**Background**
University labs and student teams that work on self-driving software lose months building something to run it on. They need a four-wheeled, seatless electric research car that a computer can steer, drive and brake, ready for outdoor test courses marked with cones. We expect to sell 30 a year.

**Goals**
- Carry 100 kg on a flat place of at least 200 x 300 mm.
- Reach 20 km/h. Laden, stop from there within 6 m.
- Climb a short 15 % ramp laden, and hold there if the supply fails.
- Run 3 hours on a charge at a mean draw of 550 W.
- Turn within a 2.2 m radius, taken at the middle of the rear axle, and steer from lock to lock in 1.5 s.
- Let a person at either end, or one with a radio, stop the car without any software.
- Give one camera a view from at least 1.45 m above ground. Let teams fix and move sensors across at least 850 mm, in front and behind.

**Constraints**
- With wheels straight, at most 1.3 m wide, 2.3 m long and 1.9 m high, to pass gates and fit a trailer. At most 280 kg without payload.
- At least 120 mm of ground clearance between the axles, standing laden.
- 48 V supply, safe for students to work on.
- Rain, spray and rough asphalt.
- Must take: a computer of 190 x 290 x 182 mm (230 V, 200 W, serial port), a 14 inch monitor (VESA 75), cameras with a 1/4-20 thread, and a lidar with a 1/4-20 thread and two dowel holes 88.9 mm apart.
- Selling price about EUR 30,000 without sensors and computer.
- We are a small vehicle builder with machining, fabrication and assembly. Nearby suppliers offer castings, plastics, printing, gears, springs, sheet work, coating and circuit boards.

The designer's answer:

**What the car must withstand**

1. **Weights.** I allow 250 kg for the car and 100 kg of payload. That is 350 x 9.81 / 4 = 858 N a wheel.
   - Bump: twice that, 1.7 kN.
   - Braking: 0.8 g, about where tyres let go.
   - Ramp: 3,434 N x 0.148 + 52 N of rolling drag = 561 N, or 151 N m at 540 mm wheels.

**One motor or two**

2. **Drive.** Two wheel motors would each have to give 76 N m without gearing, and each needs an inverter and a holding brake. One 3 kW motor on a bought 12:1 transaxle with differential needs one of each, which suits the price.
   - It gives 9.5 x 12 x 0.95 = 108 N m continuously and 308 N m at peak. The ramp therefore draws on the peak rating.
   - 3,000 / 12 = 250 rpm gives 25 km/h.
   - A spring-applied 16 N m brake on the motor gives 192 N m at the wheels. Holding on the ramp needs 137 N m.

3. **Energy.** Two 48 V, 20 Ah batteries hold 1.92 kWh, or 3.5 h at 550 W. Lengthwise inside the frame they would fill 600 of the 620 mm centre tray. They go into side pods between the wheels, and the tray keeps the electrics.

**A frame with two storeys**

4. **Frame.** A single ladder of rails would leave the upper wishbones (370 mm above ground) and damper tops (425 mm) on tall brackets. I use lower and upper rails of 40 x 40 x 2 S235 tube, 230 mm apart and joined by posts at every wishbone pivot. Sawn tube and laser-cut plate need a welding jig but no press tools, which suits 30 cars and the price.

5. **Deck.** The deck is 4 mm aluminium and weighs about 5.5 kg. Steel of that thickness would add 11 kg, high up.

**Keeping four wheels on rough asphalt**

6. **Suspension.** Axles bolted straight to the frame are cheaper, but so stiff a car lifts a wheel on uneven ground. Double wishbones 240 mm long carry each wheel.
   - The damper works at 0.63 of the wheel's travel. A 52 N/mm spring therefore gives 52 x 0.63² = 21 N/mm at the wheel, and full payload sinks the car 12 mm.
   - The bump case puts 1.7 / 0.63 = 2.7 kN into the damper.
   - Wishbone legs are S355 tube, 25 x 2.5. One leg of each arm is 14 mm shorter along the car, which gives 4 degrees of caster.

**Steering while standing still**

7. **Force.** Turning a standing wheel takes about 0.8 x 858 N x 86 mm = 59 N m, for a contact patch 150 mm wide and a steering axis 67.5 mm inboard. A motor on each axis would need all of that and could disagree with its twin. One rack joins both wheels. At full lock the steering arms have levers of 102 and 67 mm, so the rack needs 1.45 kN.

8. **Gear.** A 27 N m gear motor on a pinion of 13.5 mm pitch radius gives 2.0 kN. The rack moves 48 mm each way. That is 407 degrees of pinion at 340 degrees/s, or 1.2 s.

9. **Arms.** Their eyes lie 35 mm inboard of the steering axis, so the inner wheel turns about 31 degrees and the outer 26.

**Stopping without software**

10. **Service brakes.** An electric cylinder pushes a 16 mm tandem master cylinder with 500 N, which makes 2.5 MPa. Front pistons of 38 mm and rear ones of 22 mm put three quarters of the braking in front. With a pad friction of 0.4 the tyres receive 2.1 kN, or 6 m/s² laden.

11. **Stop loop.** Three buttons, on the rear crossbar, the mast and the front crossbar, and a radio receiver lie in series with a relay coil. The relay drops the traction supply, cuts the steering, whose own brake then holds the wheels, and applies the calipers. It lets the motor brake close 1.5 s later.

**A rig that teams can rebuild**

12. **Profiles.** Welded sensor brackets would suit one team only. Slotted aluminium profiles let teams clamp and slide sensors of their own: two crossbars 970 mm long and a mast to 1,600 mm. The first set of camera posts, lidar post and antennas stands in drilled holes. The mast is 40 mm square, about three times as stiff as the 30 mm profile of the crossbars.

13. **Load place.** A 220 x 330 mm hatch over the fuses is the load floor, with sunk screws.

**Bumpers at 60 a year**

14. An injection mould for a metre-wide bumper would burden only 60 pieces a year. Rotomoulded HDPE gives a closed hollow body from a simple two-part mould.

**How the pieces are made**

- Frame tubes and bumper beams: sawn, drilled where needed, welded, powder coated.
- Brackets, trays, uprights, deck and pods: laser cut, bent where needed. Edges of large sheets are broken on the mill; small pieces are tumbled.
- Wishbone legs: bent once, notched, welded. Bush and ball joint seats are finished after welding.
- Hubs, housings and stub bolts: turned.
- Rack and pinion: 42CrMo4, turned, toothed, induction hardened and ground. Rack housing: milled 6061. Bushes and yoke: bronze.
- Lidar, camera and mast mounts: nylon powder printing.
- Rig profiles: sawn, drilled or tapped where needed. Springs: wound. Controller board: made by a supplier, in a welded aluminium box.
- Bought: motors, transaxle, shafts, wheels, brake parts, dampers, ball joints, bearings, batteries, drivers and sensors.

**Cables and hoses**

- The cables of traction inverter, drive motor and mains inverter lie in three cleats on the drive tray.
- Steel brake pipes run along the trays to a union at each corner. A short hose rises from there to the caliper.
- Hoses and the wheel encoder's lead hang in slack loops. Cables cross the deck in three grommets and a slit seal. The leads of the crossbars' stop buttons lie in slots of the profiles.

**Order of assembly**

1. Weld and coat the frame, wishbones, uprights, bumper beams and pod covers.
2. Fit cleats with their cables, most pipe clips and unions. Lower motor and transaxle in as one unit.
3. Fit steering gear with the last pipe clips, then electrics and brake unit.
4. Build the uprights on the bench and fit them. Add lower arms, dampers and upper arms.
5. Lay pipes and the rest of the harness; bleed the brakes.
6. Fit batteries, pod covers and bumpers.
7. Bolt on the prepared deck, then hatch, rig and wheels.
8. Set toe and steering zero. Fit the main fuse last through the hatch, and try every stop with the wheels lifted.

For service, the pod covers slide off outward after four screws each, and the hatch opens over the fuses.

**Check against the brief**

- Payload 100 kg on 200 x 300 mm: met in size, 220 x 330 mm. Spread over the hatch, the load causes about 20 MPa in it. Each deck strip beside it, 128 x 4 mm, takes at most 29 N m between its bearers, or about 90 MPa at its screw hole. A bump can double that to 180 MPa, and 5052-H32 may yield at 160: the side rail's share has to be worked out, or the strip needs a rib.
- 20 km/h: met, 25 km/h.
- Stop within 6 m: about 4.1 m by calculation, with 0.27 s for the actuator's full stroke. To be tested. If the supply fails, only the motor brake acts: 192 N m at the wheels, or about 7.6 m. That misses the 6 m, so a small 24 V buffer must feed the brake driver and the motor brake for at least 1.5 s more. A contact in it must open the stop loop at once, so that the calipers stop the car before the motor brake closes; both together would lock the rear wheels. The centre tray is full, so the buffer's size, place and wiring have to be worked out.
- Ramp: torque met for climbing and holding. Motor heating is to be tested.
- 3 hours: met, 3.5 h from full to empty, or 3.1 h if a tenth of the charge is kept back. That is with new batteries: 3 h take 1.65 kWh, so they must be replaced before they fall to 86 % of their capacity, where 3 h would empty them.
- Radius 2.2 m: about 1.95 m at a mean 28 degrees. To be tested, because the wheel angles are a compromise and the tyres scrub at full lock.
- Lock to lock in 1.5 s: met, 1.2 s.
- Stops: met, by radio and at both ends, by the motor brake, which needs no software but closes 1.5 s late. That the brake driver's stop input applies the calipers without firmware isn't shown; its maker must confirm it, or a relay must feed the actuator directly. The screen would hide a button behind it, so the rear one stands at the right end of the rear crossbar. The mast's button lies 1.1 m behind the front bumper's face, so it is reached from the side; a third stands at the right end of the front crossbar. Both end buttons are 0.7 m above ground and 0.27 m in from the bumper's face.
- Camera height: met, 1.64 m. Sensor width: met, 970 mm in front, or 863 mm in the slot that holds a stop button. Behind, a sensor finds a free slot anywhere across 970 mm, but has to change slots on the way: the console covers the middle of the rear one, and the stop button's lead fills the front one from 0.11 to 0.31 m right of the middle. The lead should move to the lower slot, which the posts interrupt anyway; the model still shows it in the front one.
- Size: met, 1,160 x 2,020 mm, and 1.69 m high with the camera tilted fully up.
- Mass: 250 kg estimated, of 280 allowed, without the buffer and the splash-proof housings; these have to be added up, and the first car is to be weighed.
- Clearance 120 mm: met, 135 mm laden under the battery screws, less a few mm by which the tyres flatten.
- 48 V: met, below the 60 V DC above which vehicle rules count a voltage as high, apart from the 230 V that the computer needs. That isn't yet safe for students: it needs a residual-current device, with its earthing worked out.
- Required equipment: met by the computer's place, the console's 75 mm hole square and the lidar's pins 88.9 mm apart. The computer's screw holes, 166 x 230 mm, are assumed; the buyer must confirm them. The cheeks of the mast's head take only a camera with M5 threads at its sides, so the head also has a shelf in front for one with a 1/4-20 thread. That camera takes the place of the tilting one and looks out at 1.62 m; its screw comes in the box. When the tilting camera looks fully down, by 33 degrees, the shelf's edge shows about 5 degrees below the middle of its picture.
- Rain: below the deck, sealed fuse boxes and booted studs are to be tested. Missed above it: the mains inverter has an open fan and, like computer and screen, no cover. Wet 230 V parts can kill, and water would ruin the screen, so all three need splash-proof housings, whose cooling has to be worked out. So has the computer's place, which is only 5 mm from the side rail. The three webcams, the lidar interface and the small units on the deck aren't shown to be sealed either; they need sealed types or covers.
- Price: not costed, so the EUR 30,000 stays open until parts and labour are added up.

**Weak spots**

- The bumpers hang 92 mm above ground, 80 mm laden. That leaves about 15 mm at the foot of the ramp, less what springs and tyres give there, and kerbs will touch them. Full braking lowers the front axle by about 20 mm more, and the bumper ahead of it further still. That takes the 15 mm, so the bumpers have to be raised.
- If one wheel jams, the steering motor's full peak would bring the arm's root to about 360 MPa at the worst steering angle, just past its yield point of 355. The steering driver is therefore limited to 27 N m, about half that peak: the arm sees about 180 MPa, and the rack keeps its 2.0 kN.
- The damper gusset sees about 190 MPa in the bump case. S235 would leave too little in reserve, so it is cut from S355, like the legs, for a factor of 1.9 against a single bump. Fatigue of its welds and the wishbones' on rough asphalt isn't shown and has to be calculated before release.
- Without a brake on the steering, a stop would leave the front wheels free to turn while the car still rolls. The steering motor therefore has a spring-applied brake of 0.6 N m, or 30 N m at the pinion through its 50:1 gear; wheels that stand still ask for 1.45 kN x 13.5 mm = 20 N m. With a fifth lost in the gear it slips at about 38 N m, when the arm's root sees about 245 MPa. A sudden blow from a kerb is to be tested. A lever ahead of the deck frees the brake, so that the car can be steered when it is pushed.
- The holding brake acts through the differential, so alone it would release the car with one rear wheel on ice. The brake actuator therefore has a spring-applied brake of its own, which keeps all four calipers pressed without current; a lever under the hatch frees it. If the supply fails while the calipers are open, they stay open, so this too waits for the 24 V buffer.

The model that follows doesn't have the 24 V buffer, the splash-proof housings, the residual-current device, raised bumpers or a better place for the computer. They all hold up its release.

design.py (build123d, millimetres) builds the pieces and their assembly, and ends with product, the parts list, where each made piece names the folder of its shop programs. Its other words: bodies: what moves as one, the first standing still; joins: how the copies of a body hold; joints: a tree, each at 0 in the pose drawn; loops: pins that close a linkage; couples: gears, screws, belts and cables; rolls: how it runs on the floor; springs: their two ends; cables: drawn only; order: each copy with the way it comes from, and how far; show: about six seconds of the product at work; along: threaded on before the wire is fixed; bends: pressed aside as the other moves; carries: the load of its use; yearly: how many are made in a year; spec: the ratings, loads, sizes and flows of such a product; drives: what moves each axis; tools: tool points with their payload. Part 1 of 5:

FILE: design.py
"""Autonomous driving research car: a 48 V drive-by-wire platform with its sensor rig.

x runs to the right, y forward from the rear axle, z up. In a wheel corner x runs
outward and y toward the nearer end of the car.
"""
from collections import defaultdict
from math import acos, atan2, cos, degrees, hypot, pi, radians, sin, sqrt, tan

from build123d import *


# ---------------------------------------------------------------- sizes
TRACK, WHEELBASE = 985, 1040
TYRE_D, TYRE_W = 540, 175  # 175/60 R13
RIM_D, RIM_W, RIM_OFFSET, RIM_PILOT, STUD_CIRCLE = 330, 127, 35, 56, 100  # 5J x 13, 4 x 100
AXLE_Z, MIDDLE = TYRE_D / 2, WHEELBASE / 2
CLEAR = {3: 3.4, 4: 4.5, 5: 5.5, 6: 6.6, 8: 9, 10: 11, 12: 13}  # ISO 273 medium
PITCH = {3: 0.5, 4: 0.7, 5: 0.8, 6: 1, 8: 1.25, 10: 1.5, 12: 1.75, 20: 2.5}
CLINCH = {4: (5.4, 7.9, 2), 5: (6.4, 8.7, 2), 6: (8.7, 11, 4)}  # shank, body, height
TRIPOD, TRIPOD_PITCH = 6.35, 1.27  # 1/4-20 UNC

# Frame
TUBE, TUBE_WALL, TUBE_R = 40, 2, 3
RAIL_X, LOW_Z, TOP_Z = 140, 170, 400
OVERHANG, KNEE, STATION = 320, 40, 130
INNER, OUTER = RAIL_X - TUBE / 2, RAIL_X + TUBE / 2
LOW_TOP, TOP_UNDER, FRAME_TOP = LOW_Z + TUBE / 2, TOP_Z - TUBE / 2, TOP_Z + TUBE / 2
MAST_Y = 330
CROSS_Y = (-STATION, MAST_Y, WHEELBASE - MAST_Y, WHEELBASE + STATION)
DECK_BOLT_X, POST_HOLE_Z, VENT = 80, 330, 4
DRAIN, VENT_RISE = 6, 8  # water leaves under each end post, and by the vent at the foot of each station post
CRUSH_D, CRUSH_WALL, CRUSH_HOLE, CRUSH_GROOVE = 12, 1.5, 12.1, 1.2  # its weld lies in a countersink, dressed flush
PLATE = 4
EDGE_BREAK = 0.3  # on the cut edges of sheet that a hand meets; small pieces are tumbled
TRAY_T, TRAY_Z, STEER_TRAY_Z = 5, 170, 187  # thickness and top faces
EARTH_AT = (-104, -135)  # on the drive tray
DRIVE_TRAY_Y, CENTRE_TRAY_Y, STEER_TRAY_Y = (-300, 260), (280, 900), (920, 1160)

# Suspension
PIVOT_X, KINGPIN_X, ARM_GAP = 185, 425, 200
ARM = KINGPIN_X - PIVOT_X
CASTER_Y = 7  # the lower ball joint lies so far toward the car's end, the upper as far back: 4 degrees of caster, 19 of trail
JACKING = (0.0034, -0.0018)  # degrees of the inner and the outer wishbone to a degree of the pinion
ARM_Z = (AXLE_Z - ARM_GAP / 2, AXLE_Z + ARM_GAP / 2)
LEG_D, LEG_WALL, LEG_BEND_R, LEG_ANGLE = 25, 2.5, 60, 40
SLEEVE_D, SLEEVE_BORE, SLEEVE_L = 30, 22, 34
PIVOT_BUSH_GAP = 1  # between the two halves of a bush
CUP_D, CUP_BORE, CUP_L = 40, 32, 28
FORK_PLAY = 0.3  # a sleeve is so much shorter than its welded fork, which the bolt draws shut
PIVOT_HOLE, LUG_HOLE, PIVOT_PIN_D, LAP_X = 10.2, 10.5, 14, 134
DAMPER_Y, DAMPER_TOP, DAMPER_FOOT, EYE_L = 62, (238, 425), (335, 205), 30
DAMPER_L = hypot(DAMPER_FOOT[0] - DAMPER_TOP[0], DAMPER_TOP[1] - DAMPER_FOOT[1])
DAMPER_D, SEAT_LOW, SEAT_HIGH = 32, 48, 36
BUMP, DROOP, STOP_GAP = 29, 13, 22  # the damper's stroke from the unladen height, and where its bump stop begins
SPRING_D, SPRING_WIRE, SPRING_COILS, SPRING_FREE = 52, 8, 9.5, 170  # 52 N/mm: full payload and full braking together take 20 of the stroke
SPRING_L = DAMPER_L - SEAT_LOW - SEAT_HIGH
GUSSET_Z = ARM_Z[0] + LEG_D / 2
TOWER_ROOT, TOWER_TIP = (126, 424), (254, 450)

# Upright, hub and brake
WEB_X, WEB_T, WEB_HOLE, EAR_T, EAR_Z = 452, 8, 56.4, 10, 60
HOUSING_CIRCLE, HOUSING_FLANGE, HOUSING_D, HOUSING_L = 86, 104, 70, 48
TAPER, TAPER_SMALL = 1 / 8, 12.2  # seat of an M12 ball stud, 1:8
TAPER_LARGE = TAPER_SMALL + TAPER * EAR_T
BEARING_ID, BEARING_OD, BEARING_W, BEARING_X = 30, 55, 32, 470
HUB_JOURNAL, HOUSING_BORE = BEARING_ID + 0.02, BEARING_OD - 0.04  # m6, P7
CIRCLIP_T, CIRCLIP_GROOVE = 2, 58  # DIN 472 55 x 2
WHEEL_X = TRACK / 2 + RIM_OFFSET
HAT_T, HUB_FLANGE_D, HUB_FLANGE_T, HUB_NOSE = 5, 126, 10, 14
HUB_X = WHEEL_X - HAT_T
SPLINE_ID, SPLINE_OD, SPLINE_W = 18, 22, 5  # ISO 14, 6 x 18 x 22
STUD_SEAT = 13
DISC_D, DISC_T, DISC_X, PAD_GAP = 220, 8, 490, 0.3
FRONT_PISTON, REAR_PISTON = 38, 22  # three quarters of the braking go to the front, which locks first
CALIPER_LUG, WHEEL_ENCODER_Y = (62, 42), 36
JOINT_X = (160, 412)  # centres of the cardan joints

# Steering
TIE_INNER, TIE_OUTER, TIE_Z = (150, -70), (390, -100), 246
TIE_L = hypot(TIE_OUTER[0] - TIE_INNER[0], TIE_OUTER[1] - TIE_INNER[1])
RACK_Y, RACK_END, RACK_D, RACK_TRAVEL, RACK_STOP = WHEELBASE + TIE_INNER[1], 134, 22, 48, 52
MODULE, TEETH, FACE, BACKLASH, RACK_PITCH_Z, RACK_GAPS = 1.5, 18, 22, 0.1, 6.5, 27
PINION_R = MODULE * TEETH / 2
PINION_Z = TIE_Z + RACK_PITCH_Z + PINION_R
BOX_L, BOX_W, BOX_TOP, BOX_FOOT_X = 130, 48, 292, 50  # rack housing
BUSH_D, BUSH_L, COLLAR_D = 28, 25, 36
BUSH_PRESS, RACK_PLAY = 0.07, 0.08  # pressing the bush in takes half of the play
AIR_FLAT_Z = 10  # a flat along the top of the rack lets air pass the bushes, from one bellows to the other
PINION_BEARING = (15, 32, 9)  # 6002-2RS; its seals close the housing round the pinion
PINION_SHOULDER, COVER_CIRCLE, STEER_ENCODER_X, TOE_T = 13, 44, 23, 12
GEAR_MOTOR_Y, GEAR_MOTOR_CIRCLE, GEAR_MOTOR_FEET = 1088, 52, (42, (20, 50))
COUPLING_D, COUPLING_HUB, COUPLING_Z = 55, 30, (31, 109)  # jaw coupling of size 24, along the pinion
YOKE_BORE, YOKE_PLAY, YOKE_Z, YOKE_LIFT = 17.5, 0.08, (-38, -8), 0.15  # under the rack; it can give so far before it meets its adjuster
YOKE_SPRING, YOKE_POCKET, ADJUSTER = (11, 2, 4, 21, 17), 11.5, 20  # outside, wire, coils, free and fitted length; M20 x 20

# Drive
FINAL, FIRST = (80, 20), (54, 18)  # pitch radii of wheel and pinion
RATIO, EFFICIENCY = FINAL[0] / FINAL[1] * FIRST[0] / FIRST[1], 0.95
GEAR_SLOPE, CASE_X, CASE_WALL, DIFF_X = 10, (-116, -39), 5, -37
COUNTER = (sum(FINAL) * cos(radians(GEAR_SLOPE)), sum(FINAL) * sin(radians(GEAR_SLOPE)))
INPUT = tuple(v * (sum(FINAL) + sum(FIRST)) / sum(FINAL) for v in COUNTER)
AXLE_FEET = ((-60, -66), (-60, 115), (88, 0))
MOTOR_D, MOTOR_L, MOTOR_CIRCLE, MOTOR_BOLTS = 170, 112, 140, (45, 115, -25, -95)
HOLD_D, HOLD_L, HOLD_CIRCLE, HOLD_SEAT = 128, 44, 112, 34  # spring-applied brake on the motor's end
BRAKE_AT, BRAKE_SPAN, BRAKE_STROKE, BRAKE_FEET = (60, 670, 215), 96, 16, (26, 26)

# Brake lines
PIPE_D, PIPE_X, PIPE_RISE, CLIP_REACH, CLIP_T = 4.75, 110, 4.5, 11, 1.5
PIPE_CLIP_Y = {"drive_tray": (-60, 80, 230), "centre_tray": (440, 620), "steering_tray": (1005,)}
TEE_AT, TEE_H, TEE_SCREW, TEE_PORT_Y = (PIPE_X, -143), 14, (-14, 7), -7
CROSS_CLIP = (-40, TEE_AT[1] + TEE_PORT_Y + CLIP_REACH)
UNION_X, UNION_Y, UNION_Z, UNION_ENDS = 148, (80, 0), 210, (-16, 24)  # where pipe and hose meet; y at the rear and in front

# Bodywork
BUMPER_W, BUMPER_H, BUMPER_WALL, BUMPER_Z, BUMPER_Y = 105, 125, 4, 92, 385
BUMPER_STRAIGHT, BUMPER_SWEEP_R, BUMPER_SWEEP, BUMPER_RADII = 500, 520, 24, (50, 40)
BUMPER_FIX_X, BUMPER_FIX_Z, RIVET_NUT_D = (170, 220), 160, 11
BEAM_L, BEAM_Z = 480, 210
POD_X, POD_L, POD_Z, POD_CHAMFER, POD_T = (165, 490), 389, (153, 378), 34, 1.5
POD_FLOOR_T, POD_LIP, POD_SCREW_X, POD_SCREW_Z = 2, 34, (220, 380), 176
POD_PLAY, POD_LEAD_IN, POD_REST_X, POD_REST_H = 0.1, 10, (200, 460), 12
BATTERY, BATTERY_X, BATTERY_FEET = (210, 300, 170), 350, (80, 163)

# Deck and sensor rig
SLIM, STOUT, SLOT, CORE = 30, 40, 8.2, 6.8  # slotted profiles 30 x 30 and 40 x 40, slot 8
SLOT_FORM = {SLIM: (2.2, 8.25, 2.6, 4, 6), STOUT: (4.3, 10, 2.7, 4.8, 7.8)}  # lip, half width, side, half floor, floor
END_TAP, WIDE_WASHER_T = 22, 2
DECK_Z = FRAME_TOP + STOUT + PLATE
DECK_W, DECK_TAIL_W, DECK_Y, DECK_WAIST = 440, 280, (-190, 1190), (-20, 40)
SIDE_X, SIDE_Y, SIDE_SCREWS = 205, (60, 1140), (100, 520, 1100)
HATCH_W, HATCH_Y, HATCH_LAP, HATCH_SCREW_Y = 220, (356, 686), 18, (392, 650)  # over the fuses
HATCH_SCREWS = [(s * (HATCH_W - HATCH_LAP) / 2, y) for s in (-1, 1) for y in HATCH_SCREW_Y]
BAR_L, BAR_Z = 970, 702
BAR_TOP = BAR_Z + SLIM / 2
CAMERA_POST_X, CAMERA_POST_L, CAMERA_YAW, CAMERA_RISE, CAMERA_REACH = 390, 75, 45, 58, 36
LIDAR_Z, LIDAR_D, LIDAR_H, LIDAR_SEAT = 902, 103, 72, 14
LIDAR_PEGS = [(s * 88.9 / 2, 0) for s in (-1, 1)]  # its two dowel holes, 3.5 inches apart
GNSS_X, WHIP_X = -240, -158
MAST_TOP, MAST_PIVOT, MAST_CAMERA = 1600, 44, (50, 60, 50)
SCREEN, SCREEN_Z, VESA = (340, 196, 18), 762, 75
MAINS, MAINS_Z, MAINS_FIX = (270, 175, 68), 562, (115, 60)
CONSOLE_W, CONSOLE_Z, CONSOLE_SHELF, CONSOLE_FIX_Z = 250, (480, 868), 50, (520, 650)
CONSOLE_Y = CROSS_Y[0] - SLIM / 2
STOP_CASE, STOP_FIX = (72, 40, 44), 44  # stop station
STOP_X, MAST_STOP_Z = 430, 1150  # one at the right end of each crossbar, one ahead of the mast
SCREEN_PORT = (120, -20)
CONTROL, CONTROL_AT, CONTROL_T, CONTROL_LIP = (200, 150, 62), (-88, 135), 1.5, 16
BOX_END, LID_SKIRT, GASKET_T, GASKET_GAP, LID_SPACER_D = 91.5, 14, 3, 2, 8
SERIAL_WINDOW, BOOT_L = (36, 18), 44
BOARD, BOARD_X, BOARD_Z, BOARD_HOLES = (126, 104, 1.6), 24, 10, (57, 46)
BOARD_FIX = [(i * BOARD_HOLES[0], j * BOARD_HOLES[1]) for i, j in ((-1, -1), (-1, 0), (-1, 1), (0, -1), (0, 1), (1, -1), (1, 1))]
JST = {"VH": (3.96, 10.9), "XH": (2.5, 7), "PH": (2, 6), "ZH": (1.5, 4.5)}  # pitch and height of each series of headers
HEADERS = {  # x, y and series; no two share both series and pin count, so each lead fits its own header only
    "stop": (-56, -35, "XH"), "supply": (-57, -23, "VH"), "coil": (-56, -12, "PH"), "buzzer": (-56, 12, "ZH"), "radio": (-56, 25, "PH"),
    "CAN": (-43, 45, "XH"), "wheel": (-28, 45, "PH"), "steering": (-13, 45, "XH"),
}
SERIAL_Z, SERIAL_X, SERIAL_FIX = 6.3, BOARD[0] / 2 - 9.12, 25  # D-sub 9
STATUS_AT, LIGHT_PIPE = (-1.5, -18.5), (3, 48)
LOOM_AT, LOOM_PITCH, LID_SCREW_X, CONTROL_FEET = (-66, 32), 7, 60, (80, 62)
GROMMET_HOLE, GROMMET_BORE = 34, 28
GROMMETS = ((CONTROL_AT[0] + LOOM_AT[0], CONTROL_AT[1] + LOOM_AT[1]), (60, 165), (-100, -50), (20, 1100))
SWITCH_AT, SWITCH_HOLE, CHARGE_AT, CHARGE_HOLE = (-80, 262), 22.5, (-30, 262), 24.5  # behind the mast, clear of the load bay
COMPUTER, COMPUTER_AT = (190, 290, 182), (-90, 885)

# Holders of cables and hoses
SADDLE, SADDLE_EYE, FEED_SADDLE_Y, WHEEL_LEAD_Y = 20, 8, (440, 600, 760), WHEELBASE - 40
CLEAT_X, CLEAT_Y, CLEAT_H, CLEAT_FIX = 24, (-92, 30, 240), 20, 56  # they hold the 48 V cables to the drive tray
CLEAT_WAYS = [(14 * k - 42, 8 if k < 2 else 10) for k in range(7)]  # x and diameter: sine inverter + and -, B+, B-, U, V, W
CLEAT_SCREWS = [(CLEAT_X + s * CLEAT_FIX, y) for y in CLEAT_Y for s in (-1, 1)]
LEAD_SADDLES = {"wheel": (-147, (420, 780)), "steering": (-133, (450, 750)), "lidar": (133, (620, 800))}  # x, and places along y
DECK_CLAMP_X, DECK_CLAMP_W, DECK_CLAMP_Y, MAINS_LEAD_X = 136, 40, (380, 680), 174

# Bought electric units: size, place, screw, and columns and rows of their terminals
INVERTER, INVERTER_Y, INVERTER_FIX = (220, 130, 55), -225, (102, 55)
TRAY_UNITS = {
    "Contactor": ((56, 56, 70), (-74, 323), 5, ((-18, 18), (-18, 18))),
    "Stop relay": ((52, 72, 50), (63, 322), 5, ((-12, 12), (-24, -8, 8, 24))),
    "Fuse box": ((150, 88, 55), (0, 412), 5, ((-64, -44, 44, 64), (-33, -11, 11, 33))),
    "Branch fuse box": ((120, 52, 36), (0, 490), 4, ((-50, -32, 32, 50), (-12, 12))),
    "Converter 24 V": ((104, 110, 45), (-50, 592), 4, ((-42, 42), (-30, 30))),
    "Converter 12 V": ((58, 74, 32), (-60, 698), 4, ((-20, 20), (-15, 15))),
    "Brake driver": ((80, 56, 28), (-56, 778), 4, ((-30, 30), (-18, 0, 18))),
    "Steering driver": ((100, 70, 32), (-48, 848), 4, ((-40, 40), (-15, 15))),
}
FUSE_LIDS = {"Fuse box": ("Fuse lid", 64), "Branch fuse box": ("Branch fuse lid", 42)}  # their widths, between the sockets
DECK_UNITS = {
    "Inertial unit": ((58, 44, 24), (0, 0), 4, ((0,), (0,))),
    "Radio receiver": ((56, 36, 18), (22, 255), 4, ((0,), (0,))),
    "Buzzer": ((44, 44, 28), (88, 255), 4, ((0,), (0,))),
    "Radio stop": ((96, 50, 28), (64, 70), 4, ((-36, -18, 0, 18, 36), (-10,))),
    "Satellite receiver": ((110, 80, 36), (-70, 1100), 4, ((-35, 0, 35), (0,))),
}
TERMINAL_D, TERMINAL_H, BOOT_H = 14, 10, 20  # a sealed socket, or a stud under its boot
EAR, EAR_H = 8, 4  # their screws stand so far beyond the case, on ears so thick

UP, DOWN, RIGHT, LEFT, AHEAD, BACK = (Vector(*v) for v in ((0, 0, 1), (0, 0, -1), (1, 0, 0), (-1, 0, 0), (0, 1, 0), (0, -1, 0)))
SIDES = (-1, 1)
ON_BASE = (Align.CENTER, Align.CENTER, Align.MIN)


# ---------------------------------------------------------------- sketches and features
def outline(corners, plane=Plane.XY):
    """A face through corners (x, y), or (x, y, r) where they are rounded."""
    if sum(a[0] * b[1] - a[1] * b[0] for a, b in zip(corners, [*corners[1:], corners[0]])) < 0:
        corners = corners[::-1]
    points, stops = [Vector(c[0], c[1]) for c in corners], []
    for k, p in enumerate(points):
        r = corners[k][2] if len(corners[k]) > 2 else 0
        u, v = (points[k - 1] - p).normalized(), (points[(k + 1) % len(points)] - p).normalized()
        half = acos(max(-1, min(1, u.dot(v)))) / 2
        stops.append((p + u * (r / tan(half)), p + (u + v).normalized() * (r / sin(half) - r), p + v * (r / tan(half))) if r else (p,))
    edges = []
    for a, b in zip(stops, [*stops[1:], stops[0]]):
        if len(a) > 1:
            edges.append(Edge.make_three_point_arc(*a))
        if (b[0] - a[-1]).length > 1e-5:
            edges.append(Edge.make_line(a[-1], b[0]))
    return plane * Face(Wire(edges))


def half_section(corners):
    """The half section (r, z) of a piece that is round about z."""
    return outline(corners, Plane.XZ)


def rectangle(x0, x1, y0, y1, r=0, plane=Plane.XY):
    return outline([(x0, y0, r), (x1, y0, r), (x1, y1, r), (x0, y1, r)], plane)


def mirrored(half):
    """Corners on one side of the x axis, and their mirror images."""
    return [*half, *((c[0], -c[1], *c[2:]) for c in half[::-1])]


def folded(path, t, r, plane):
    """The section of a sheet t thick that lies to the left of path, with bends of inside radius r."""
    points, face, back = [Vector(*p) for p in path], [], []
    ways = [(b - a).normalized() for a, b in zip(points, points[1:])]
    for k, p in enumerate(points):
        u, v = ways[max(k - 1, 0)], ways[min(k, len(ways) - 1)]
        q, turn = p + UP.cross(u + v) * (t / (1 + u.dot(v))), u.cross(v).Z
        face.append((p.X, p.Y, (r + t if turn > 0 else r) if abs(turn) > 1e-9 else 0))
        back.append((q.X, q.Y, (r if turn > 0 else r + t) if abs(turn) > 1e-9 else 0))
    return outline(face + back[::-1], plane)


def circle_of(d, angles):
    return [(d / 2 * cos(radians(a)), d / 2 * sin(radians(a))) for a in angles]


def four(x, y):
    return [(i * x, j * y) for i in SIDES for j in SIDES]


def rod(at, along, d, length, mode=Mode.ADD):
    with Locations(Plane(origin=at, z_dir=along)):
        Cylinder(d / 2, length, align=ON_BASE, mode=mode)


def bore(at, along, d, depth):
    rod(at, along, d, depth, Mode.SUBTRACT)


def block(x, y, z, mode=Mode.ADD):
    with Locations((sum(x) / 2, sum(y) / 2, sum(z) / 2)):
        Box(abs(x[1] - x[0]), abs(y[1] - y[0]), abs(z[1] - z[0]), mode=mode)


def holes(points, d, reach=30):
    """Holes along z, right through."""
    with Locations(*points):
        Cylinder(d / 2, 2 * reach, mode=Mode.SUBTRACT)


def lead_in(at, along, d, edge=0.4):
    with Locations(Plane(origin=at, z_dir=along)):
        Cone(d / 2 + edge, d / 2 - edge, 2 * edge, align=ON_BASE, mode=Mode.SUBTRACT)


def tap_drill(d):
    return round(d - PITCH[d] + 0.01, 1)


def tapped(at, along, d, depth):
    """A blind tapped hole; the drill goes three pitches deeper."""
    core, end = tap_drill(d) / 2, depth + 3 * PITCH[d]
    plane = Plane(origin=at, z_dir=along)
    section = plane * half_section([(0, 0), (d / 2, 0), (d / 2, depth), (core, depth), (core, end), (0, end + core / tan(radians(59)))])
    revolve(section, Axis(at, along), mode=Mode.SUBTRACT)


def thread(d, start, end, pitch=None, male=False):
    return {"male": male, "d": d, "pitch": pitch or PITCH[d], "from": list(start), "to": list(end)}


def spline_corners(play=0.0):
    """Six straight-sided splines to ISO 14."""
    root, tip, half, corners = SPLINE_ID / 2 - play, SPLINE_OD / 2 - play, SPLINE_W / 2 - play, []
    for k in range(6):
        tooth = [(sqrt(root**2 - half**2), -half), (sqrt(tip**2 - half**2), -half), (tip, 0), (sqrt(tip**2 - half**2), half), (sqrt(root**2 - half**2), half)]
        corners += [(x * cos(k * pi / 3) - y * sin(k * pi / 3), x * sin(k * pi / 3) + y * cos(k * pi / 3)) for x, y in tooth]
    return corners


def splines(z0, z1, play=0.0, mode=Mode.ADD):
    extrude(outline(spline_corners(play), Plane.XY.offset(z0)), z1 - z0, mode=mode)
    rod((0, 0, z0), UP, SPLINE_ID - 2 * play, z1 - z0, mode)


def hexagon(flats, z):
    return outline(circle_of(flats / cos(pi / 6), range(0, 360, 60)), Plane.XY.offset(z))


def involute_wheel(z):
    """The pinion's section, 20 degrees pressure angle, with a tooth on +x."""
    base, tip, root = PINION_R * cos(radians(20)), PINION_R + MODULE, PINION_R - 1.25 * MODULE
    unroll = lambda r: tan(acos(base / r)) - acos(base / r)
    half = lambda r: (pi * MODULE / 2 - BACKLASH) / (2 * PINION_R) + unroll(PINION_R) - unroll(max(r, base))
    at = lambda r, a: Vector(r * cos(a), r * sin(a), z)
    radii, step, edges = [base + (tip - base) * (k / 4) ** 1.5 for k in range(5)], 2 * pi / TEETH, []
    for a in (k * step for k in range(TEETH)):
        edges += [
            Edge.make_line(at(root, a - half(root)), at(base, a - half(base))),
            Edge.make_spline([at(r, a - half(r)) for r in radii]),
            Edge.make_three_point_arc(at(tip, a - half(tip)), at(tip, a), at(tip, a + half(tip))),
            Edge.make_spline([at(r, a + half(r)) for r in radii[::-1]]),
            Edge.make_line(at(base, a + half(base)), at(root, a + half(root))),
            Edge.make_three_point_arc(at(root, a + half(root)), at(root, a + step / 2), at(root, a + step - half(root))),
        ]
    return Face(Wire(edges))


def profile_corners(size):
    """The outline of a slotted aluminium profile."""
    lip, wide, side, floor_w, floor = SLOT_FORM[size]
    h = size / 2
    slot = [(floor, floor_w), (h - lip - side, wide), (h - lip, wide), (h - lip, SLOT / 2), (h, SLOT / 2)]
    face = [(x, -y) for x, y in slot[::-1]] + slot + [(h, h - 1.5), (h - 0.45, h - 0.45), (h - 1.5, h)]
    return [(x * c - y * s, x * s + y * c) for c, s in ((1, 0), (0, 1), (-1, 0), (0, -1)) for x, y in face]


def profile_voids(size):
    """The hollow corners of the larger profile."""
    if size == SLIM:
        return []
    return [[(i * x, j * y) for x, y in ((12.5, 12.5), (17.5, 12.5), (17.5, 17.5), (12.5, 17.5))] for i in SIDES for j in SIDES]


# ---------------------------------------------------------------- frame
def square_tube(length, mitres=(0, 0), drillings=()):
    """Frame tube along x; mitres shorten its +y side. drillings: (at, along, d, depth)."""
    h = TUBE / 2
    a, b = (h * tan(radians(m)) for m in mitres)
    with BuildPart() as part:
        with BuildSketch(Plane.YZ):
            RectangleRounded(TUBE, TUBE, TUBE_R)
            RectangleRounded(TUBE - 2 * TUBE_WALL, TUBE - 2 * TUBE_WALL, TUBE_R - TUBE_WALL, mode=Mode.SUBTRACT)
        extrude(amount=length / 2 + h, both=True)
        ends = [(-length / 2 - 2 * a, -TUBE), (length / 2 + 2 * b, -TUBE), (length / 2 - 2 * b, TUBE), (-length / 2 + 2 * a, TUBE)]
        if any(mitres):
            ends = [(x * 0.6 + (length / 2 if x > 0 else -length / 2) * 0.4, y * 0.6) for x, y in ends]
        extrude(outline(ends), TUBE, both=True, mode=Mode.INTERSECT)
        for at, along, d, depth in drillings:
            bore(at, along, d, depth)
            for s in SIDES if d == CRUSH_HOLE else ():
                lead_in((at[0], -s * h, 0), AHEAD * s, d, CRUSH_GROOVE)
    return part.part


def across_tube(x, d, depth=TUBE):
    return (x, -TUBE / 2, 0), (0, 1, 0), d, depth


END_POST_L = TOP_Z - KNEE - LOW_Z
END_POST_Z = LOW_Z + END_POST_L / 2
STATION_POST_L = TOP_UNDER - LOW_TOP
TUBES = {
    "lower_rail": (WHEELBASE + 2 * OVERHANG, (45, 45), [across_tube(s * (MIDDLE + OVERHANG), DRAIN, 2 * TUBE_WALL) for s in SIDES]),
    "upper_rail": (WHEELBASE + 2 * (OVERHANG - KNEE), (22.5, 22.5), ()),
    "end_post": (END_POST_L, (45, 22.5), (across_tube(BEAM_Z - END_POST_Z, CRUSH_HOLE), across_tube(POST_HOLE_Z - END_POST_Z, CLEAR[8], 2 * TUBE_WALL))),
    "knee": (KNEE * sqrt(2), (22.5, 22.5), ()),
    "station_post": (STATION_POST_L, (0, 0), (across_tube(VENT_RISE - STATION_POST_L / 2, VENT, 2 * TUBE_WALL),)),
    "cross_tube": (2 * INNER, (0, 0), [across_tube(x, CRUSH_HOLE) for x in (-DECK_BOLT_X, 0, DECK_BOLT_X)]),
    "bumper_beam": (BEAM_L, (0, 0), [across_tube(s * RAIL_X, CRUSH_HOLE) for s in SIDES]),
}


def make_lower_rail():
    return square_tube(*TUBES["lower_rail"])


def make_upper_rail():
    return square_tube(*TUBES["upper_rail"])


def make_end_post():
    return square_tube(*TUBES["end_post"])


def make_knee():
    return square_tube(*TUBES["knee"])


def make_station_post():
    return square_tube(*TUBES["station_post"])


def make_cross_tube():
    return square_tube(*TUBES["cross_tube"])


def make_bumper_beam():
    return square_tube(*TUBES["bumper_beam"])


def make_crush_sleeve():
    """Welded through a tube where a bolt passes."""
    with BuildPart() as part:
        with BuildSketch():
            Circle(CRUSH_D / 2)
            Circle(CRUSH_D / 2 - CRUSH_WALL, mode=Mode.SUBTRACT)
        extrude(amount=TUBE / 2, both=True)
    return part.part


def make_pivot_plate():
    """Laps a station post and carries the bolts of both wishbones."""
    low, high = ARM_Z
    tip, waist = PIVOT_X + 18, OUTER + 8
    with BuildPart() as part:
        extrude(outline([
            (LAP_X, LOW_TOP + 6, 3), (OUTER, LOW_TOP + 6, 2), (OUTER, low - 17), (tip, low - 17, 14), (tip, low + 14, 14), (waist, low + 62, 20),
            (waist, high - 62, 20), (tip, high - 14, 14), (tip, high + 18, 14), (OUTER, high + 18), (OUTER, TOP_UNDER - 6, 2), (LAP_X, TOP_UNDER - 6, 3),
        ]), PLATE / 2, both=True)
        holes([(PIVOT_X, z) for z in ARM_Z], LUG_HOLE)
    return part.part


def make_tower_plate():
    """Sits on the corner of the upper rail and carries the damper's top bolt."""
    with BuildPart() as part:
        extrude(outline([
            (TOWER_ROOT[0], FRAME_TOP), (OUTER, FRAME_TOP), (OUTER, TOP_UNDER + 4), (OUTER + 14, TOP_UNDER + 4, 10),
            (TOWER_TIP[0], DAMPER_TOP[1] - 14, 12), TOWER_TIP, TOWER_ROOT,
        ]), PLATE / 2, both=True)
        holes([DAMPER_TOP], LUG_HOLE)
    return part.part


def make_tower_cap():
    with BuildPart() as part:
        half = EYE_L / 2 + PLATE + 2
        extrude(rectangle(0, hypot(TOWER_TIP[0] - TOWER_ROOT[0], TOWER_TIP[1] - TOWER_ROOT[1]), -half, half, 5), PLATE)
    return part.part


def make_toe_bracket():
    """Takes the inner joint of a rear toe link."""
    y, post = TIE_INNER[1], TUBE / 2 - STATION
    with BuildPart() as part:
        extrude(outline([(post, LOW_TOP), (y + 20, LOW_TOP), (y + 20, TIE_Z + 20, 16), (post, TIE_Z + 20)]), TOE_T / 2, both=True)
        holes([(y, TIE_Z)], 12)
    return part.part


def make_hose_tab():
    """Stands on the lower rail and holds the union of pipe and hose."""
    with BuildPart() as part:
        extrude(outline([(-14, LOW_TOP - UNION_Z), (14, LOW_TOP - UNION_Z), (14, 15, 12), (-14, 15, 12)]), -PLATE)
        holes([(0, 0)], LUG_HOLE)
    return part.part


def unit_screws(size, at):
    return [(at[0] + s * (size[0] / 2 + EAR), at[1]) for s in SIDES]


INVERTER_SCREWS = [(x, INVERTER_Y + y) for x, y in four(*INVERTER_FIX)]
TEE_FIX = (TEE_AT[0] + TEE_SCREW[0], TEE_AT[1] + TEE_SCREW[1])
PIPE_CLIPS = {name: [(s * (PIPE_X - CLIP_REACH), y) for y in places for s in (SIDES if y > MIDDLE + ARM else (1,))] for name, places in PIPE_CLIP_Y.items()}
GEAR_MOTOR_FIX = [(s * GEAR_MOTOR_FEET[0], GEAR_MOTOR_Y + y) for s in SIDES for y in GEAR_MOTOR_FEET[1]]
TRAY_TAPS = {
    "drive_tray": [(p, 5) for p in (*INVERTER_SCREWS, EARTH_AT, *CLEAT_SCREWS, TEE_FIX, CROSS_CLIP, *PIPE_CLIPS["drive_tray"])],
    "centre_tray": [(p, d) for size, at, d, _ in TRAY_UNITS.values() for p in unit_screws(size, at)] + [(p, 5) for p in PIPE_CLIPS["centre_tray"]]
    + [((BRAKE_AT[0] + x, BRAKE_AT[1] + BRAKE_SPAN / 2 + y), 5) for x, y in four(*BRAKE_FEET)],
    "steering_tray": [(p, 5) for p in (*GEAR_MOTOR_FIX, *PIPE_CLIPS["steering_tray"])],
}


def tray(span, taps, bolts, bolt_d, windows):
    """A floor plate between the lower rails; its top face is z = 0."""
    with BuildPart() as part:
        extrude(rectangle(-INNER, INNER, *span, 6), -TRAY_T)
        for window in windows:
            extrude(rectangle(*window, 12), -TRAY_T, mode=Mode.SUBTRACT)
        if bolts:
            holes(bolts, CLEAR[bolt_d])
        for point, d in taps:
            holes([point], d)
    return part.part


def make_drive_tray():
    return tray(DRIVE_TRAY_Y, TRAY_TAPS["drive_tray"], AXLE_FEET, 10, [(-80, 80, -270, -180), (-105, -55, 145, 235)])


def make_centre_tray():
    """Its windows lie under closed cases, so that it keeps spray off the electrics."""
    return tray(CENTRE_TRAY_Y, TRAY_TAPS["centre_tray"], (), 0, [(-60, 60, 380, 444), (-90, -10, 550, 634), (-86, -10, 824, 872)])


def make_steering_tray():
    """The small window lets a key reach the adjuster of the rack's yoke."""
    bolts = [(s * BOX_FOOT_X, RACK_Y) for s in SIDES]
    return tray(STEER_TRAY_Y, TRAY_TAPS["steering_tray"], bolts, 10, [(-75, 75, 1005, 1070), (-14, 14, RACK_Y - 14, RACK_Y + 14)])


# ---------------------------------------------------------------- wishbones
LONG_LEG, SHORT_LEG = STATION + CASTER_Y, STATION - CASTER_Y  # from the sleeve to the cup, along the car
LEG_TANGENT = LEG_BEND_R * tan(radians(LEG_ANGLE / 2))
LEG_ENDS = (9, 16.5)  # the tube stops so far from the axes of sleeve and cup


def leg_corner(span):
    return ARM - span / tan(radians(LEG_ANGLE))


def wishbone_leg(span):
    """From the pivot sleeve at the origin to the ball cup; turned over, it serves the other side."""
    way, cup = Vector(cos(radians(LEG_ANGLE)), -sin(radians(LEG_ANGLE))), Vector(ARM, -span)
    with BuildPart() as part:
        with BuildLine() as path:
            FilletPolyline((LEG_ENDS[0], 0), (leg_corner(span), 0), cup - way * LEG_ENDS[1], radius=LEG_BEND_R)
        with BuildSketch(Plane.YZ.offset(LEG_ENDS[0])):
            Circle(LEG_D / 2)
            Circle(LEG_D / 2 - LEG_WALL, mode=Mode.SUBTRACT)
        sweep(path=path.wire())
        bore((0, -LEG_D, 0), AHEAD, SLEEVE_D, 2 * LEG_D)
        holes([cup], CUP_D)
    return part.part


def make_wishbone_leg():
    return wishbone_leg(LONG_LEG)


def make_short_leg():
    return wishbone_leg(SHORT_LEG)


def ring_corners(bore_d, d, length, edge=0.5):
    r, big, h = bore_d / 2, d / 2, length / 2
    return [(r, edge - h), (r + edge, -h), (big - edge, -h), (big, edge - h), (big, h - edge), (big - edge, h), (r + edge, h), (r, h - edge)]


def make_pivot_sleeve():
    with BuildPart() as part:
        revolve(half_section(ring_corners(SLEEVE_BORE, SLEEVE_D, SLEEVE_L)), Axis.Z)
    return part.part


def make_ball_cup():
    with BuildPart() as part:
        revolve(half_section(ring_corners(CUP_BORE, CUP_D, CUP_L)), Axis.Z)
    return part.part


def make_damper_gusset():
    """Bridges the legs of a lower wishbone, under the damper's foot."""
    x0, x1, x2 = DAMPER_FOOT[0] - 24, DAMPER_FOOT[0] + 18, KINGPIN_X - 40
    leg = lambda x: (KINGPIN_X - x) * tan(radians(LEG_ANGLE)) + 6
    lugs = DAMPER_Y - CASTER_Y + EYE_L / 2 + PLATE + 5
    with BuildPart() as part:
        extrude(outline([(x0, -leg(x0), 4), (x2, -leg(x2), 6), (x2, leg(x2), 6), (x1, lugs, 6), (x0, leg(x0), 4)]), PLATE / 2, both=True)
    return part.part


def make_damper_lug():
    foot = GUSSET_Z + PLATE - DAMPER_FOOT[1]
    with BuildPart() as part:
        extrude(outline([(-17, foot), (15, foot), (15, 15, 14), (-15, 15, 14)]), PLATE / 2, both=True)
        holes([(0, 0)], LUG_HOLE)
    return part.part


def make_coil_spring():
    with BuildPart() as part:
        with BuildSketch():
            Circle(SPRING_D / 2)
            Circle(SPRING_D / 2 - SPRING_WIRE, mode=Mode.SUBTRACT)
        extrude(amount=SPRING_L)
    return part.part


# ---------------------------------------------------------------- uprights and hubs
HOUSING_SCREWS = circle_of(HOUSING_CIRCLE, (45, 135, 225, 315))
STUDS = circle_of(STUD_CIRCLE, (0, 90, 180, 270))
CALIPER_SCREWS = [(CALIPER_LUG[0], s * CALIPER_LUG[1]) for s in SIDES]
WHEEL_ENCODER_SCREWS = [(s * WHEEL_ENCODER_Y, 0) for s in SIDES]


def make_upright_web():
    """x points to the caliper; turned over, it serves the other side."""
    top = EAR_Z + EAR_T + 8
    with BuildPart() as part:
        extrude(outline(mirrored([(CALIPER_LUG[0] + 14, CALIPER_LUG[1] + 14, 12), (36, top, 8), (-36, top, 8), (-78, 16, 10)])), WEB_T / 2, both=True)
        holes([(0, 0)], WEB_HOLE)
        holes(HOUSING_SCREWS + CALIPER_SCREWS, CLEAR[8])
        holes(WHEEL_ENCODER_SCREWS, 4)
    return part.part


def taper_seat(at, wide):
    """The seat of a ball stud; its wide end lies toward wide."""
    with Locations(Plane(origin=at, z_dir=wide)):
        Cone(TAPER_SMALL / 2, TAPER_LARGE / 2, EAR_T, mode=Mode.SUBTRACT)


def make_upright_ear():
    reach = WEB_X - KINGPIN_X
    with BuildPart() as part:
        extrude(outline(mirrored([(reach, 29), (-19, 16, 15)])), EAR_T / 2, both=True)
        taper_seat((0, 0, 0), UP)
    return part.part


ARM_EYE = (TIE_OUTER[0] - KINGPIN_X, TIE_OUTER[1])


def make_steering_arm():
    """Front right and rear left. Its eye lies inboard of the steering axis, so that the inner wheel turns further."""
    reach, (x, y) = WEB_X - KINGPIN_X, ARM_EYE
    with BuildPart() as part:
        extrude(outline([(reach, -46), (8, -46, 10), (x - 25, y + 2, 15), (x + 1, y - 26, 15), (reach, -76)]), EAR_T / 2, both=True)
        taper_seat((x, y, 0), DOWN)
    return part.part


def make_mirrored_arm():
    """Front left and rear right."""
    return mirror(make_steering_arm(), about=Plane.XY)


HOUSING_SEAT = BEARING_X - WEB_X - WEB_T
HOUSING_OUTSIDE = [(28, -6), (28, 0), (HOUSING_FLANGE / 2, 0), (HOUSING_FLANGE / 2, HOUSING_SEAT), (HOUSING_D / 2, HOUSING_SEAT), (HOUSING_D / 2, HOUSING_L)]
HOUSING_THROAT, GROOVE_W = 48, 2.15


def make_bearing_housing():
    """z = 0 lies on the web, which its spigot enters."""
    seat, groove, clip = HOUSING_BORE / 2, CIRCLIP_GROOVE / 2, HOUSING_SEAT + BEARING_W
    with BuildPart() as part:
        revolve(half_section([
            *broken(HOUSING_OUTSIDE, (0, 2, 3, 5)), (seat + 1, HOUSING_L), (seat, HOUSING_L - 1), (seat, clip + GROOVE_W), (groove, clip + GROOVE_W),
            (groove, clip), (seat, clip), (seat, HOUSING_SEAT), (HOUSING_THROAT / 2, HOUSING_SEAT), (HOUSING_THROAT / 2, HOUSING_OUTSIDE[0][1]),
        ]), Axis.Z)
        holes(HOUSING_SCREWS, 8, HOUSING_SEAT)
    return part.part


def broken(steps, corners, edge=0.8):
    """A stepped half section that rises along z, with the named corners chamfered."""
    out = []
    for k, (r, z) in enumerate(steps):
        if k not in corners:
            out.append((r, z))
        elif k + 1 < len(steps) and steps[k + 1][0] == r:
            out += [(r - edge, z), (r, z + edge)]
        else:
            out += [(r, z - edge), (r - edge, z)]
    return out


HUB_SHOULDER = BEARING_X + BEARING_W - HUB_X
HUB_OUTSIDE = broken([
    (HUB_JOURNAL / 2, HUB_SHOULDER - BEARING_W + 1), (HUB_JOURNAL / 2, HUB_SHOULDER), (19, HUB_SHOULDER), (19, -HUB_FLANGE_T),
    (HUB_FLANGE_D / 2, -HUB_FLANGE_T), (HUB_FLANGE_D / 2, 0), (RIM_PILOT / 2, 0), (RIM_PILOT / 2, HUB_NOSE),
], (0, 4, 5, 7))


def make_hub():
    """z = 0 is the face that takes disc and wheel: 4 x 100, pilot 56."""
    start = HUB_OUTSIDE[0][1]
    with BuildPart() as part:
        revolve(half_section([(0, start), *HUB_OUTSIDE, (0, HUB_NOSE)]), Axis.Z)
        splines(start, HUB_NOSE, mode=Mode.SUBTRACT)
        holes(STUDS, STUD_SEAT)
    return part.part


STUB_NUT = HUB_X + HUB_NOSE - BEARING_X
STUB_END, STUB_HEAD, STUB_HEX, STUB_TAIL = STUB_NUT + 26, (40, 8), (24, 9), (8, 40)
STUB_HEX_Z, STUB_HEX_R = -STUB_HEAD[1] - STUB_HEX[1], 14
STUB_OUTSIDE = broken([
    (STUB_TAIL[0] / 2, -STUB_TAIL[1]), (STUB_TAIL[0] / 2, STUB_HEX_Z), (STUB_HEX_R, STUB_HEX_Z), (STUB_HEX_R, -STUB_HEAD[1]), (STUB_HEAD[0] / 2, -STUB_HEAD[1]),
    (STUB_HEAD[0] / 2, 0), (SPLINE_ID / 2 - 0.05, 0), (SPLINE_ID / 2 - 0.05, STUB_NUT - 4), (8, STUB_NUT - 3), (8, STUB_END),
], (0, 2, 4, 9))


def make_stub_bolt():
    """Clamps a front hub in its bearing (M16). A 24 socket holds it through the housing's throat; its tail turns the wheel encoder."""
    with BuildPart() as part:
        revolve(half_section([(0, -STUB_TAIL[1]), *STUB_OUTSIDE, (0, STUB_END)]), Axis.Z)
        with BuildSketch(Plane.XY.offset(STUB_HEX_Z)):
            Circle(STUB_HEAD[0] / 2)
            RegularPolygon(STUB_HEX[0] / 2, 6, major_radius=False, mode=Mode.SUBTRACT)
        extrude(amount=STUB_HEX[1], mode=Mode.SUBTRACT)
    return part.part


# ---------------------------------------------------------------- steering gear
JOURNAL, BEARING_SEAT = PINION_BEARING[0] + 0.01, PINION_BEARING[1] - 0.02  # m5, N7
RACK_FLAT, RACK_TAP = RACK_GAPS * pi * MODULE / 2 + 3, 18
COVER_SCREWS = [(s * COVER_CIRCLE / 2, 0) for s in SIDES]
BEARING_FLOOR = PINION_SHOULDER + PINION_BEARING[2]
BOX_FRONT = BEARING_FLOOR + 0.2
BOX_BACK = BOX_FRONT - BOX_W
BOX_FOOT, BOX_RISE = STEER_TRAY_Z - TIE_Z, PINION_Z - TIE_Z
BOX_OUTLINE = [(-BOX_L / 2, BOX_FOOT), (BOX_L / 2, BOX_FOOT), (BOX_L / 2, 24), (30, BOX_TOP - TIE_Z), (-30, BOX_TOP - TIE_Z), (-BOX_L / 2, 24)]
BOX_THROAT, ADJUSTER_TAP = 26, 24
TOOTH_BREAK, TOOTH_BREAK_H = (11.4, 3), 8  # y and z from which a 45 degree bevel rises along the ends of the teeth
BOX_TAPS = {"foot": (10, 22), "cover": (4, 10), "encoder": (3, 8)}


def make_rack():
    """Along x, with a gap under the pinion; both ends take an M12 ball socket. The ends of the teeth are bevelled clear of the bushes."""
    r, step, slope = (RACK_D - RACK_PLAY) / 2, pi * MODULE, tan(radians(20))
    with BuildPart() as part:
        revolve(outline([(-RACK_END, 0), (RACK_END, 0), (RACK_END, r - 0.8), (RACK_END - 0.8, r), (0.8 - RACK_END, r), (-RACK_END, r - 0.8)]), Axis.X)
        block((-RACK_FLAT, RACK_FLAT), (-r, r), (RACK_PITCH_Z + MODULE, r + 1), Mode.SUBTRACT)
        block((-RACK_END, RACK_END), (-r, r), (AIR_FLAT_Z, r + 1), Mode.SUBTRACT)
        low, high = step / 4 - 1.25 * MODULE * slope, step / 4 + 2 * MODULE * slope
        for x in ((k - (RACK_GAPS - 1) / 2) * step for k in range(RACK_GAPS)):
            gap = [(x - low, RACK_PITCH_Z - 1.25 * MODULE), (x + low, RACK_PITCH_Z - 1.25 * MODULE), (x + high, RACK_PITCH_Z + 2 * MODULE), (x - high, RACK_PITCH_Z + 2 * MODULE)]
            extrude(outline(gap, Plane.XZ), RACK_D, both=True, mode=Mode.SUBTRACT)
        for s in SIDES:
            tapped((s * RACK_END, 0, 0), (-s, 0, 0), 12, RACK_TAP)
        (y, z), high, reach = TOOTH_BREAK, TOOTH_BREAK_H, RACK_GAPS * step / 2
        for s in SIDES:
            extrude(outline([(s * y, z), (s * y + high, z + high), (s * y - high, z + high)], Plane.YZ), reach, both=True, mode=Mode.SUBTRACT)
        with Locations(*((a, b, z) for a, b in four(reach, y))):
            Cone(0, high, high, align=ON_BASE, mode=Mode.SUBTRACT)
    return part.part


PINION_KEY, KEYWAY = (5, 25, 3, 46), 4.98  # DIN 6885: width, length, depth, place; P9
PINION_OUTSIDE = broken([
    (3, -46), (3, -BEARING_FLOOR - 1), (JOURNAL / 2, -BEARING_FLOOR - 1), (JOURNAL / 2, -PINION_SHOULDER), (9.5, -PINION_SHOULDER), (9.5, -FACE / 2),
    (PINION_R + MODULE, -FACE / 2), (PINION_R + MODULE, FACE / 2), (9.5, FACE / 2), (9.5, PINION_SHOULDER), (JOURNAL / 2, PINION_SHOULDER),
    (JOURNAL / 2, BEARING_FLOOR + 1), (7, BEARING_FLOOR + 2), (7, COUPLING_Z[0] + COUPLING_HUB),
], (0, 2, 13), 0.5)


def make_pinion():
    """Along z; the tail turns the encoder, the keyed end takes the coupling."""
    _, long, deep, place = PINION_KEY
    with BuildPart() as part:
        shaft = [(min(r, 9.5), z) for r, z in PINION_OUTSIDE if abs(z) != FACE / 2]
        revolve(half_section([(0, shaft[0][1]), *shaft, (0, shaft[-1][1])]), Axis.Z)
        extrude(involute_wheel(-FACE / 2), FACE, dir=UP)
        with BuildSketch(Plane.YZ.offset(-7 + deep)):
            with Locations((0, place)):
                SlotOverall(long, KEYWAY, rotation=90)
        extrude(amount=-2 * deep, mode=Mode.SUBTRACT)
    return part.part


def make_rack_housing():
    """The rack runs along x through the origin, the pinion along y above it."""
    with BuildPart() as part:
        extrude(outline(BOX_OUTLINE, Plane.XZ.offset(-BOX_FRONT)), BOX_W)
        bore((0, BOX_FRONT, BOX_RISE), BACK, BEARING_SEAT, BOX_FRONT + BEARING_FLOOR)
        lead_in((0, BOX_FRONT, BOX_RISE), BACK, BEARING_SEAT)
        bore((0, BOX_FRONT, BOX_RISE), BACK, BOX_THROAT, BOX_W)
        bore((-BOX_L / 2, 0, 0), RIGHT, BUSH_D, BOX_L)
        bore((0, 0, BOX_FOOT), UP, YOKE_BORE, -BOX_FOOT)
        bore((0, 0, BOX_FOOT), UP, ADJUSTER, ADJUSTER_TAP)
        for s in SIDES:
            lead_in((s * BOX_L / 2, 0, 0), (-s, 0, 0), BUSH_D)
            tapped((s * BOX_FOOT_X, 0, BOX_FOOT), UP, *BOX_TAPS["foot"])
            tapped((s * STEER_ENCODER_X, BOX_BACK, BOX_RISE), AHEAD, *BOX_TAPS["encoder"])
        for x, z in COVER_SCREWS:
            tapped((x, BOX_FRONT, BOX_RISE + z), BACK, *BOX_TAPS["cover"])
    return part.part


COLLAR_L = RACK_END - RACK_STOP - BOX_L / 2
BUSH_OUTSIDE = broken([((BUSH_D + BUSH_PRESS) / 2, -BUSH_L), ((BUSH_D + BUSH_PRESS) / 2, 0), (COLLAR_D / 2, 0), (COLLAR_D / 2, COLLAR_L)], (0, 3))


def make_rack_bush():
    """Its collar is the rack's end stop and the seat of the bellows."""
    r = RACK_D / 2
    with BuildPart() as part:
        revolve(half_section([(r, -BUSH_L), *BUSH_OUTSIDE, (r + 0.5, COLLAR_L), (r, COLLAR_L - 0.5)]), Axis.Z)
    return part.part


YOKE_OUTSIDE = broken([((YOKE_BORE - YOKE_PLAY) / 2, z) for z in YOKE_Z], (0, 1), 0.4)
ADJUSTER_Z = YOKE_Z[0] - YOKE_LIFT
YOKE_SEAT = ADJUSTER_Z + YOKE_SPRING[4]


def make_rack_yoke():
    """Cradles the rack under the mesh; its spring holds the rack up against the pinion."""
    with BuildPart() as part:
        revolve(half_section([(YOKE_POCKET / 2, YOKE_Z[0]), *YOKE_OUTSIDE, (0, YOKE_Z[1]), (0, YOKE_SEAT), (YOKE_POCKET / 2, YOKE_SEAT)]), Axis.Z)
        bore((-YOKE_BORE, 0, RACK_PLAY / 2), RIGHT, RACK_D, 2 * YOKE_BORE)
    return part.part


def make_yoke_spring():
    outside, wire, *_, fitted = YOKE_SPRING
    return ring(outside - 2 * wire, outside, fitted)


def make_pinion_cover():
    with BuildPart() as part:
        extrude(outline(mirrored([(29, 7, 6), (12, 21, 10), (-12, 21, 10), (-29, 7, 6)])), PLATE)
        holes([(0, 0)], BOX_THROAT)
        holes(COVER_SCREWS, CLEAR[4])
    return part.part


GEAR_MOTOR_SCREWS = circle_of(GEAR_MOTOR_CIRCLE, (45, 135, 225, 315))

def make_motor_bracket():
    """Stands on the steering tray; the gear motor's face lies at y = 0, in wide holes that let it line up with the pinion."""
    rise, half = PINION_Z - STEER_TRAY_Z, GEAR_MOTOR_FEET[0] + 10
    with BuildPart() as part:
        extrude(folded([(-PLATE, rise + 36), (-PLATE, 0), (GEAR_MOTOR_FEET[1][1] + 12, 0)], PLATE, PLATE, Plane.YZ), half, both=True)
        extrude(outline([(-half, -1), (half, -1), (half, 30, 10), (34, rise + 34, 14), (-34, rise + 34, 14), (-half, 30, 10)], Plane.XZ), 80, both=True, mode=Mode.INTERSECT)
        bore((0, 0, rise), BACK, 37, PLATE)
        for x, z in GEAR_MOTOR_SCREWS:
            bore((x, 0, rise + z), BACK, 6, PLATE)
        holes([(s * GEAR_MOTOR_FEET[0], y) for s in SIDES for y in GEAR_MOTOR_FEET[1]], CLEAR[5], PLATE)
    return part.part


BRAKE_FLANGE = 24


def make_brake_bracket():
    """Holds actuator and master cylinder face to face."""
    rise, half = BRAKE_AT[2] - TRAY_Z, BRAKE_SPAN / 2
    with BuildPart() as part:
        extrude(folded([(-half, rise + 24), (-half, 0), (half, 0), (half, rise + 24)], PLATE, PLATE, Plane.YZ), 42, both=True)
        fillet(part.edges().filter_by(Axis.Y).group_by(Axis.Z)[-1], 8)
        bore((0, -half, rise), AHEAD, 22.3, BRAKE_SPAN)
        for s in SIDES:
            bore((s * BRAKE_FLANGE, -half, rise), AHEAD, CLEAR[6], BRAKE_SPAN)
        holes(four(*BRAKE_FEET), CLEAR[5], PLATE)
    return part.part


# ---------------------------------------------------------------- bodywork
def bumper_body(wall):
    """The bumper's skin, or with a wall its hollow; the car lies toward +y."""
    half, z0, z1 = BUMPER_W / 2 - wall, wall, BUMPER_H - wall
    low, high = (r - wall for r in BUMPER_RADII)
    side = [(half, z0, low), (half, z1, high)]
    end = Plane.YZ.offset(BUMPER_STRAIGHT / 2)
    section = outline(side + [(-y, z, r) for y, z, r in side[::-1]], end)
    pivot = Axis((BUMPER_STRAIGHT / 2, BUMPER_SWEEP_R, 0), UP)
    tip = outline([(0, z0), *((-y, z, r) for y, z, r in side), (0, z1)], end).rotate(pivot, BUMPER_SWEEP)
    centre = Vector(BUMPER_STRAIGHT / 2 + BUMPER_SWEEP_R * sin(radians(BUMPER_SWEEP)), BUMPER_SWEEP_R * (1 - cos(radians(BUMPER_SWEEP))), 0)
    with BuildPart() as part:
        extrude(section, BUMPER_STRAIGHT / 2, dir=LEFT)
        revolve(section, pivot, BUMPER_SWEEP)
        revolve(tip, Axis(centre, UP), 180)
        mirror(about=Plane.YZ)
        # the crease low on its face
        with Locations((0, -BUMPER_W / 2 + 1.5, 22)):
            Cylinder(9 + wall, 300, rotation=(0, 90, 0), mode=Mode.SUBTRACT)
            with Locations(*((s * 150, 0, 0) for s in SIDES)):
                Sphere(9 + wall, rotation=(0, 90, 0), mode=Mode.SUBTRACT)
    return part.part


BUMPER_HOLES = [(s * x, BUMPER_W / 2, BUMPER_FIX_Z - BUMPER_Z) for s in SIDES for x in BUMPER_FIX_X]


def make_bumper():
    skin, hollow = bumper_body(0), bumper_body(BUMPER_WALL)
    with BuildPart() as part:
        add(skin)
        add(hollow, mode=Mode.SUBTRACT)
        for at in BUMPER_HOLES:
            bore(at, BACK, RIVET_NUT_D, 2 * BUMPER_WALL)
    return part.part


def make_bumper_stay():
    """Hangs from the beam; the origin lies between its screws."""
    half = (BUMPER_FIX_X[1] - BUMPER_FIX_X[0]) / 2
    with BuildPart() as part:
        extrude(rectangle(-half - 14, half + 14, -16, BEAM_Z + 8 - BUMPER_FIX_Z, 6), PLATE)
        holes([(s * half, 0) for s in SIDES], CLEAR[8])
    return part.part


POD_INSIDE = POD_L / 2 - POD_T
POD_FLOOR_HALF, POD_FLOOR_END = POD_INSIDE - POD_PLAY, POD_X[1] - 2


def make_pod_floor():
    """Welded to the lower rail; it carries a battery."""
    with BuildPart() as part:
        half, end = POD_FLOOR_HALF, POD_FLOOR_END
        extrude(folded([(-half, POD_LIP), (-half, 0), (half, 0), (half, POD_LIP)], POD_FLOOR_T, POD_FLOOR_T, Plane.YZ.offset(OUTER)), end - OUTER)
        extrude(outline([(end - POD_LEAD_IN, POD_LIP), (end, POD_LIP - POD_LEAD_IN), (end, POD_LIP)], Plane.XZ), POD_L, both=True, mode=Mode.SUBTRACT)
        holes([(BATTERY_X + x, y) for x, y in four(*BATTERY_FEET)], CLINCH[6][0], POD_FLOOR_T)
        holes([(BATTERY_X, y) for y in (-90, 0, 90)], 60)
        for x in POD_SCREW_X:
            bore((x, -POD_L / 2, POD_SCREW_Z - POD_Z[0]), AHEAD, CLINCH[5][0], POD_L)
    return part.part


POD_H, POD_BEND_R = POD_Z[1] - POD_Z[0], 3
POD_PATH = [(POD_L / 2, 0), (POD_L / 2, POD_H - POD_CHAMFER), (POD_L / 2 - POD_CHAMFER, POD_H)]
POD_PATH += [(-y, z) for y, z in POD_PATH[::-1]]


def make_pod_cover():
    with BuildPart() as part:
        extrude(folded(POD_PATH, POD_T, POD_BEND_R, Plane.YZ.offset(POD_X[0])), POD_X[1] - POD_X[0])
        for x in POD_SCREW_X:
            bore((x, -POD_L / 2, POD_SCREW_Z - POD_Z[0]), AHEAD, CLEAR[6], POD_L)
    return part.part


def make_pod_end():
    with BuildPart() as part:
        extrude(outline([(y, z, POD_BEND_R + POD_T if z else 0) for y, z in POD_PATH]), POD_T)
    return part.part
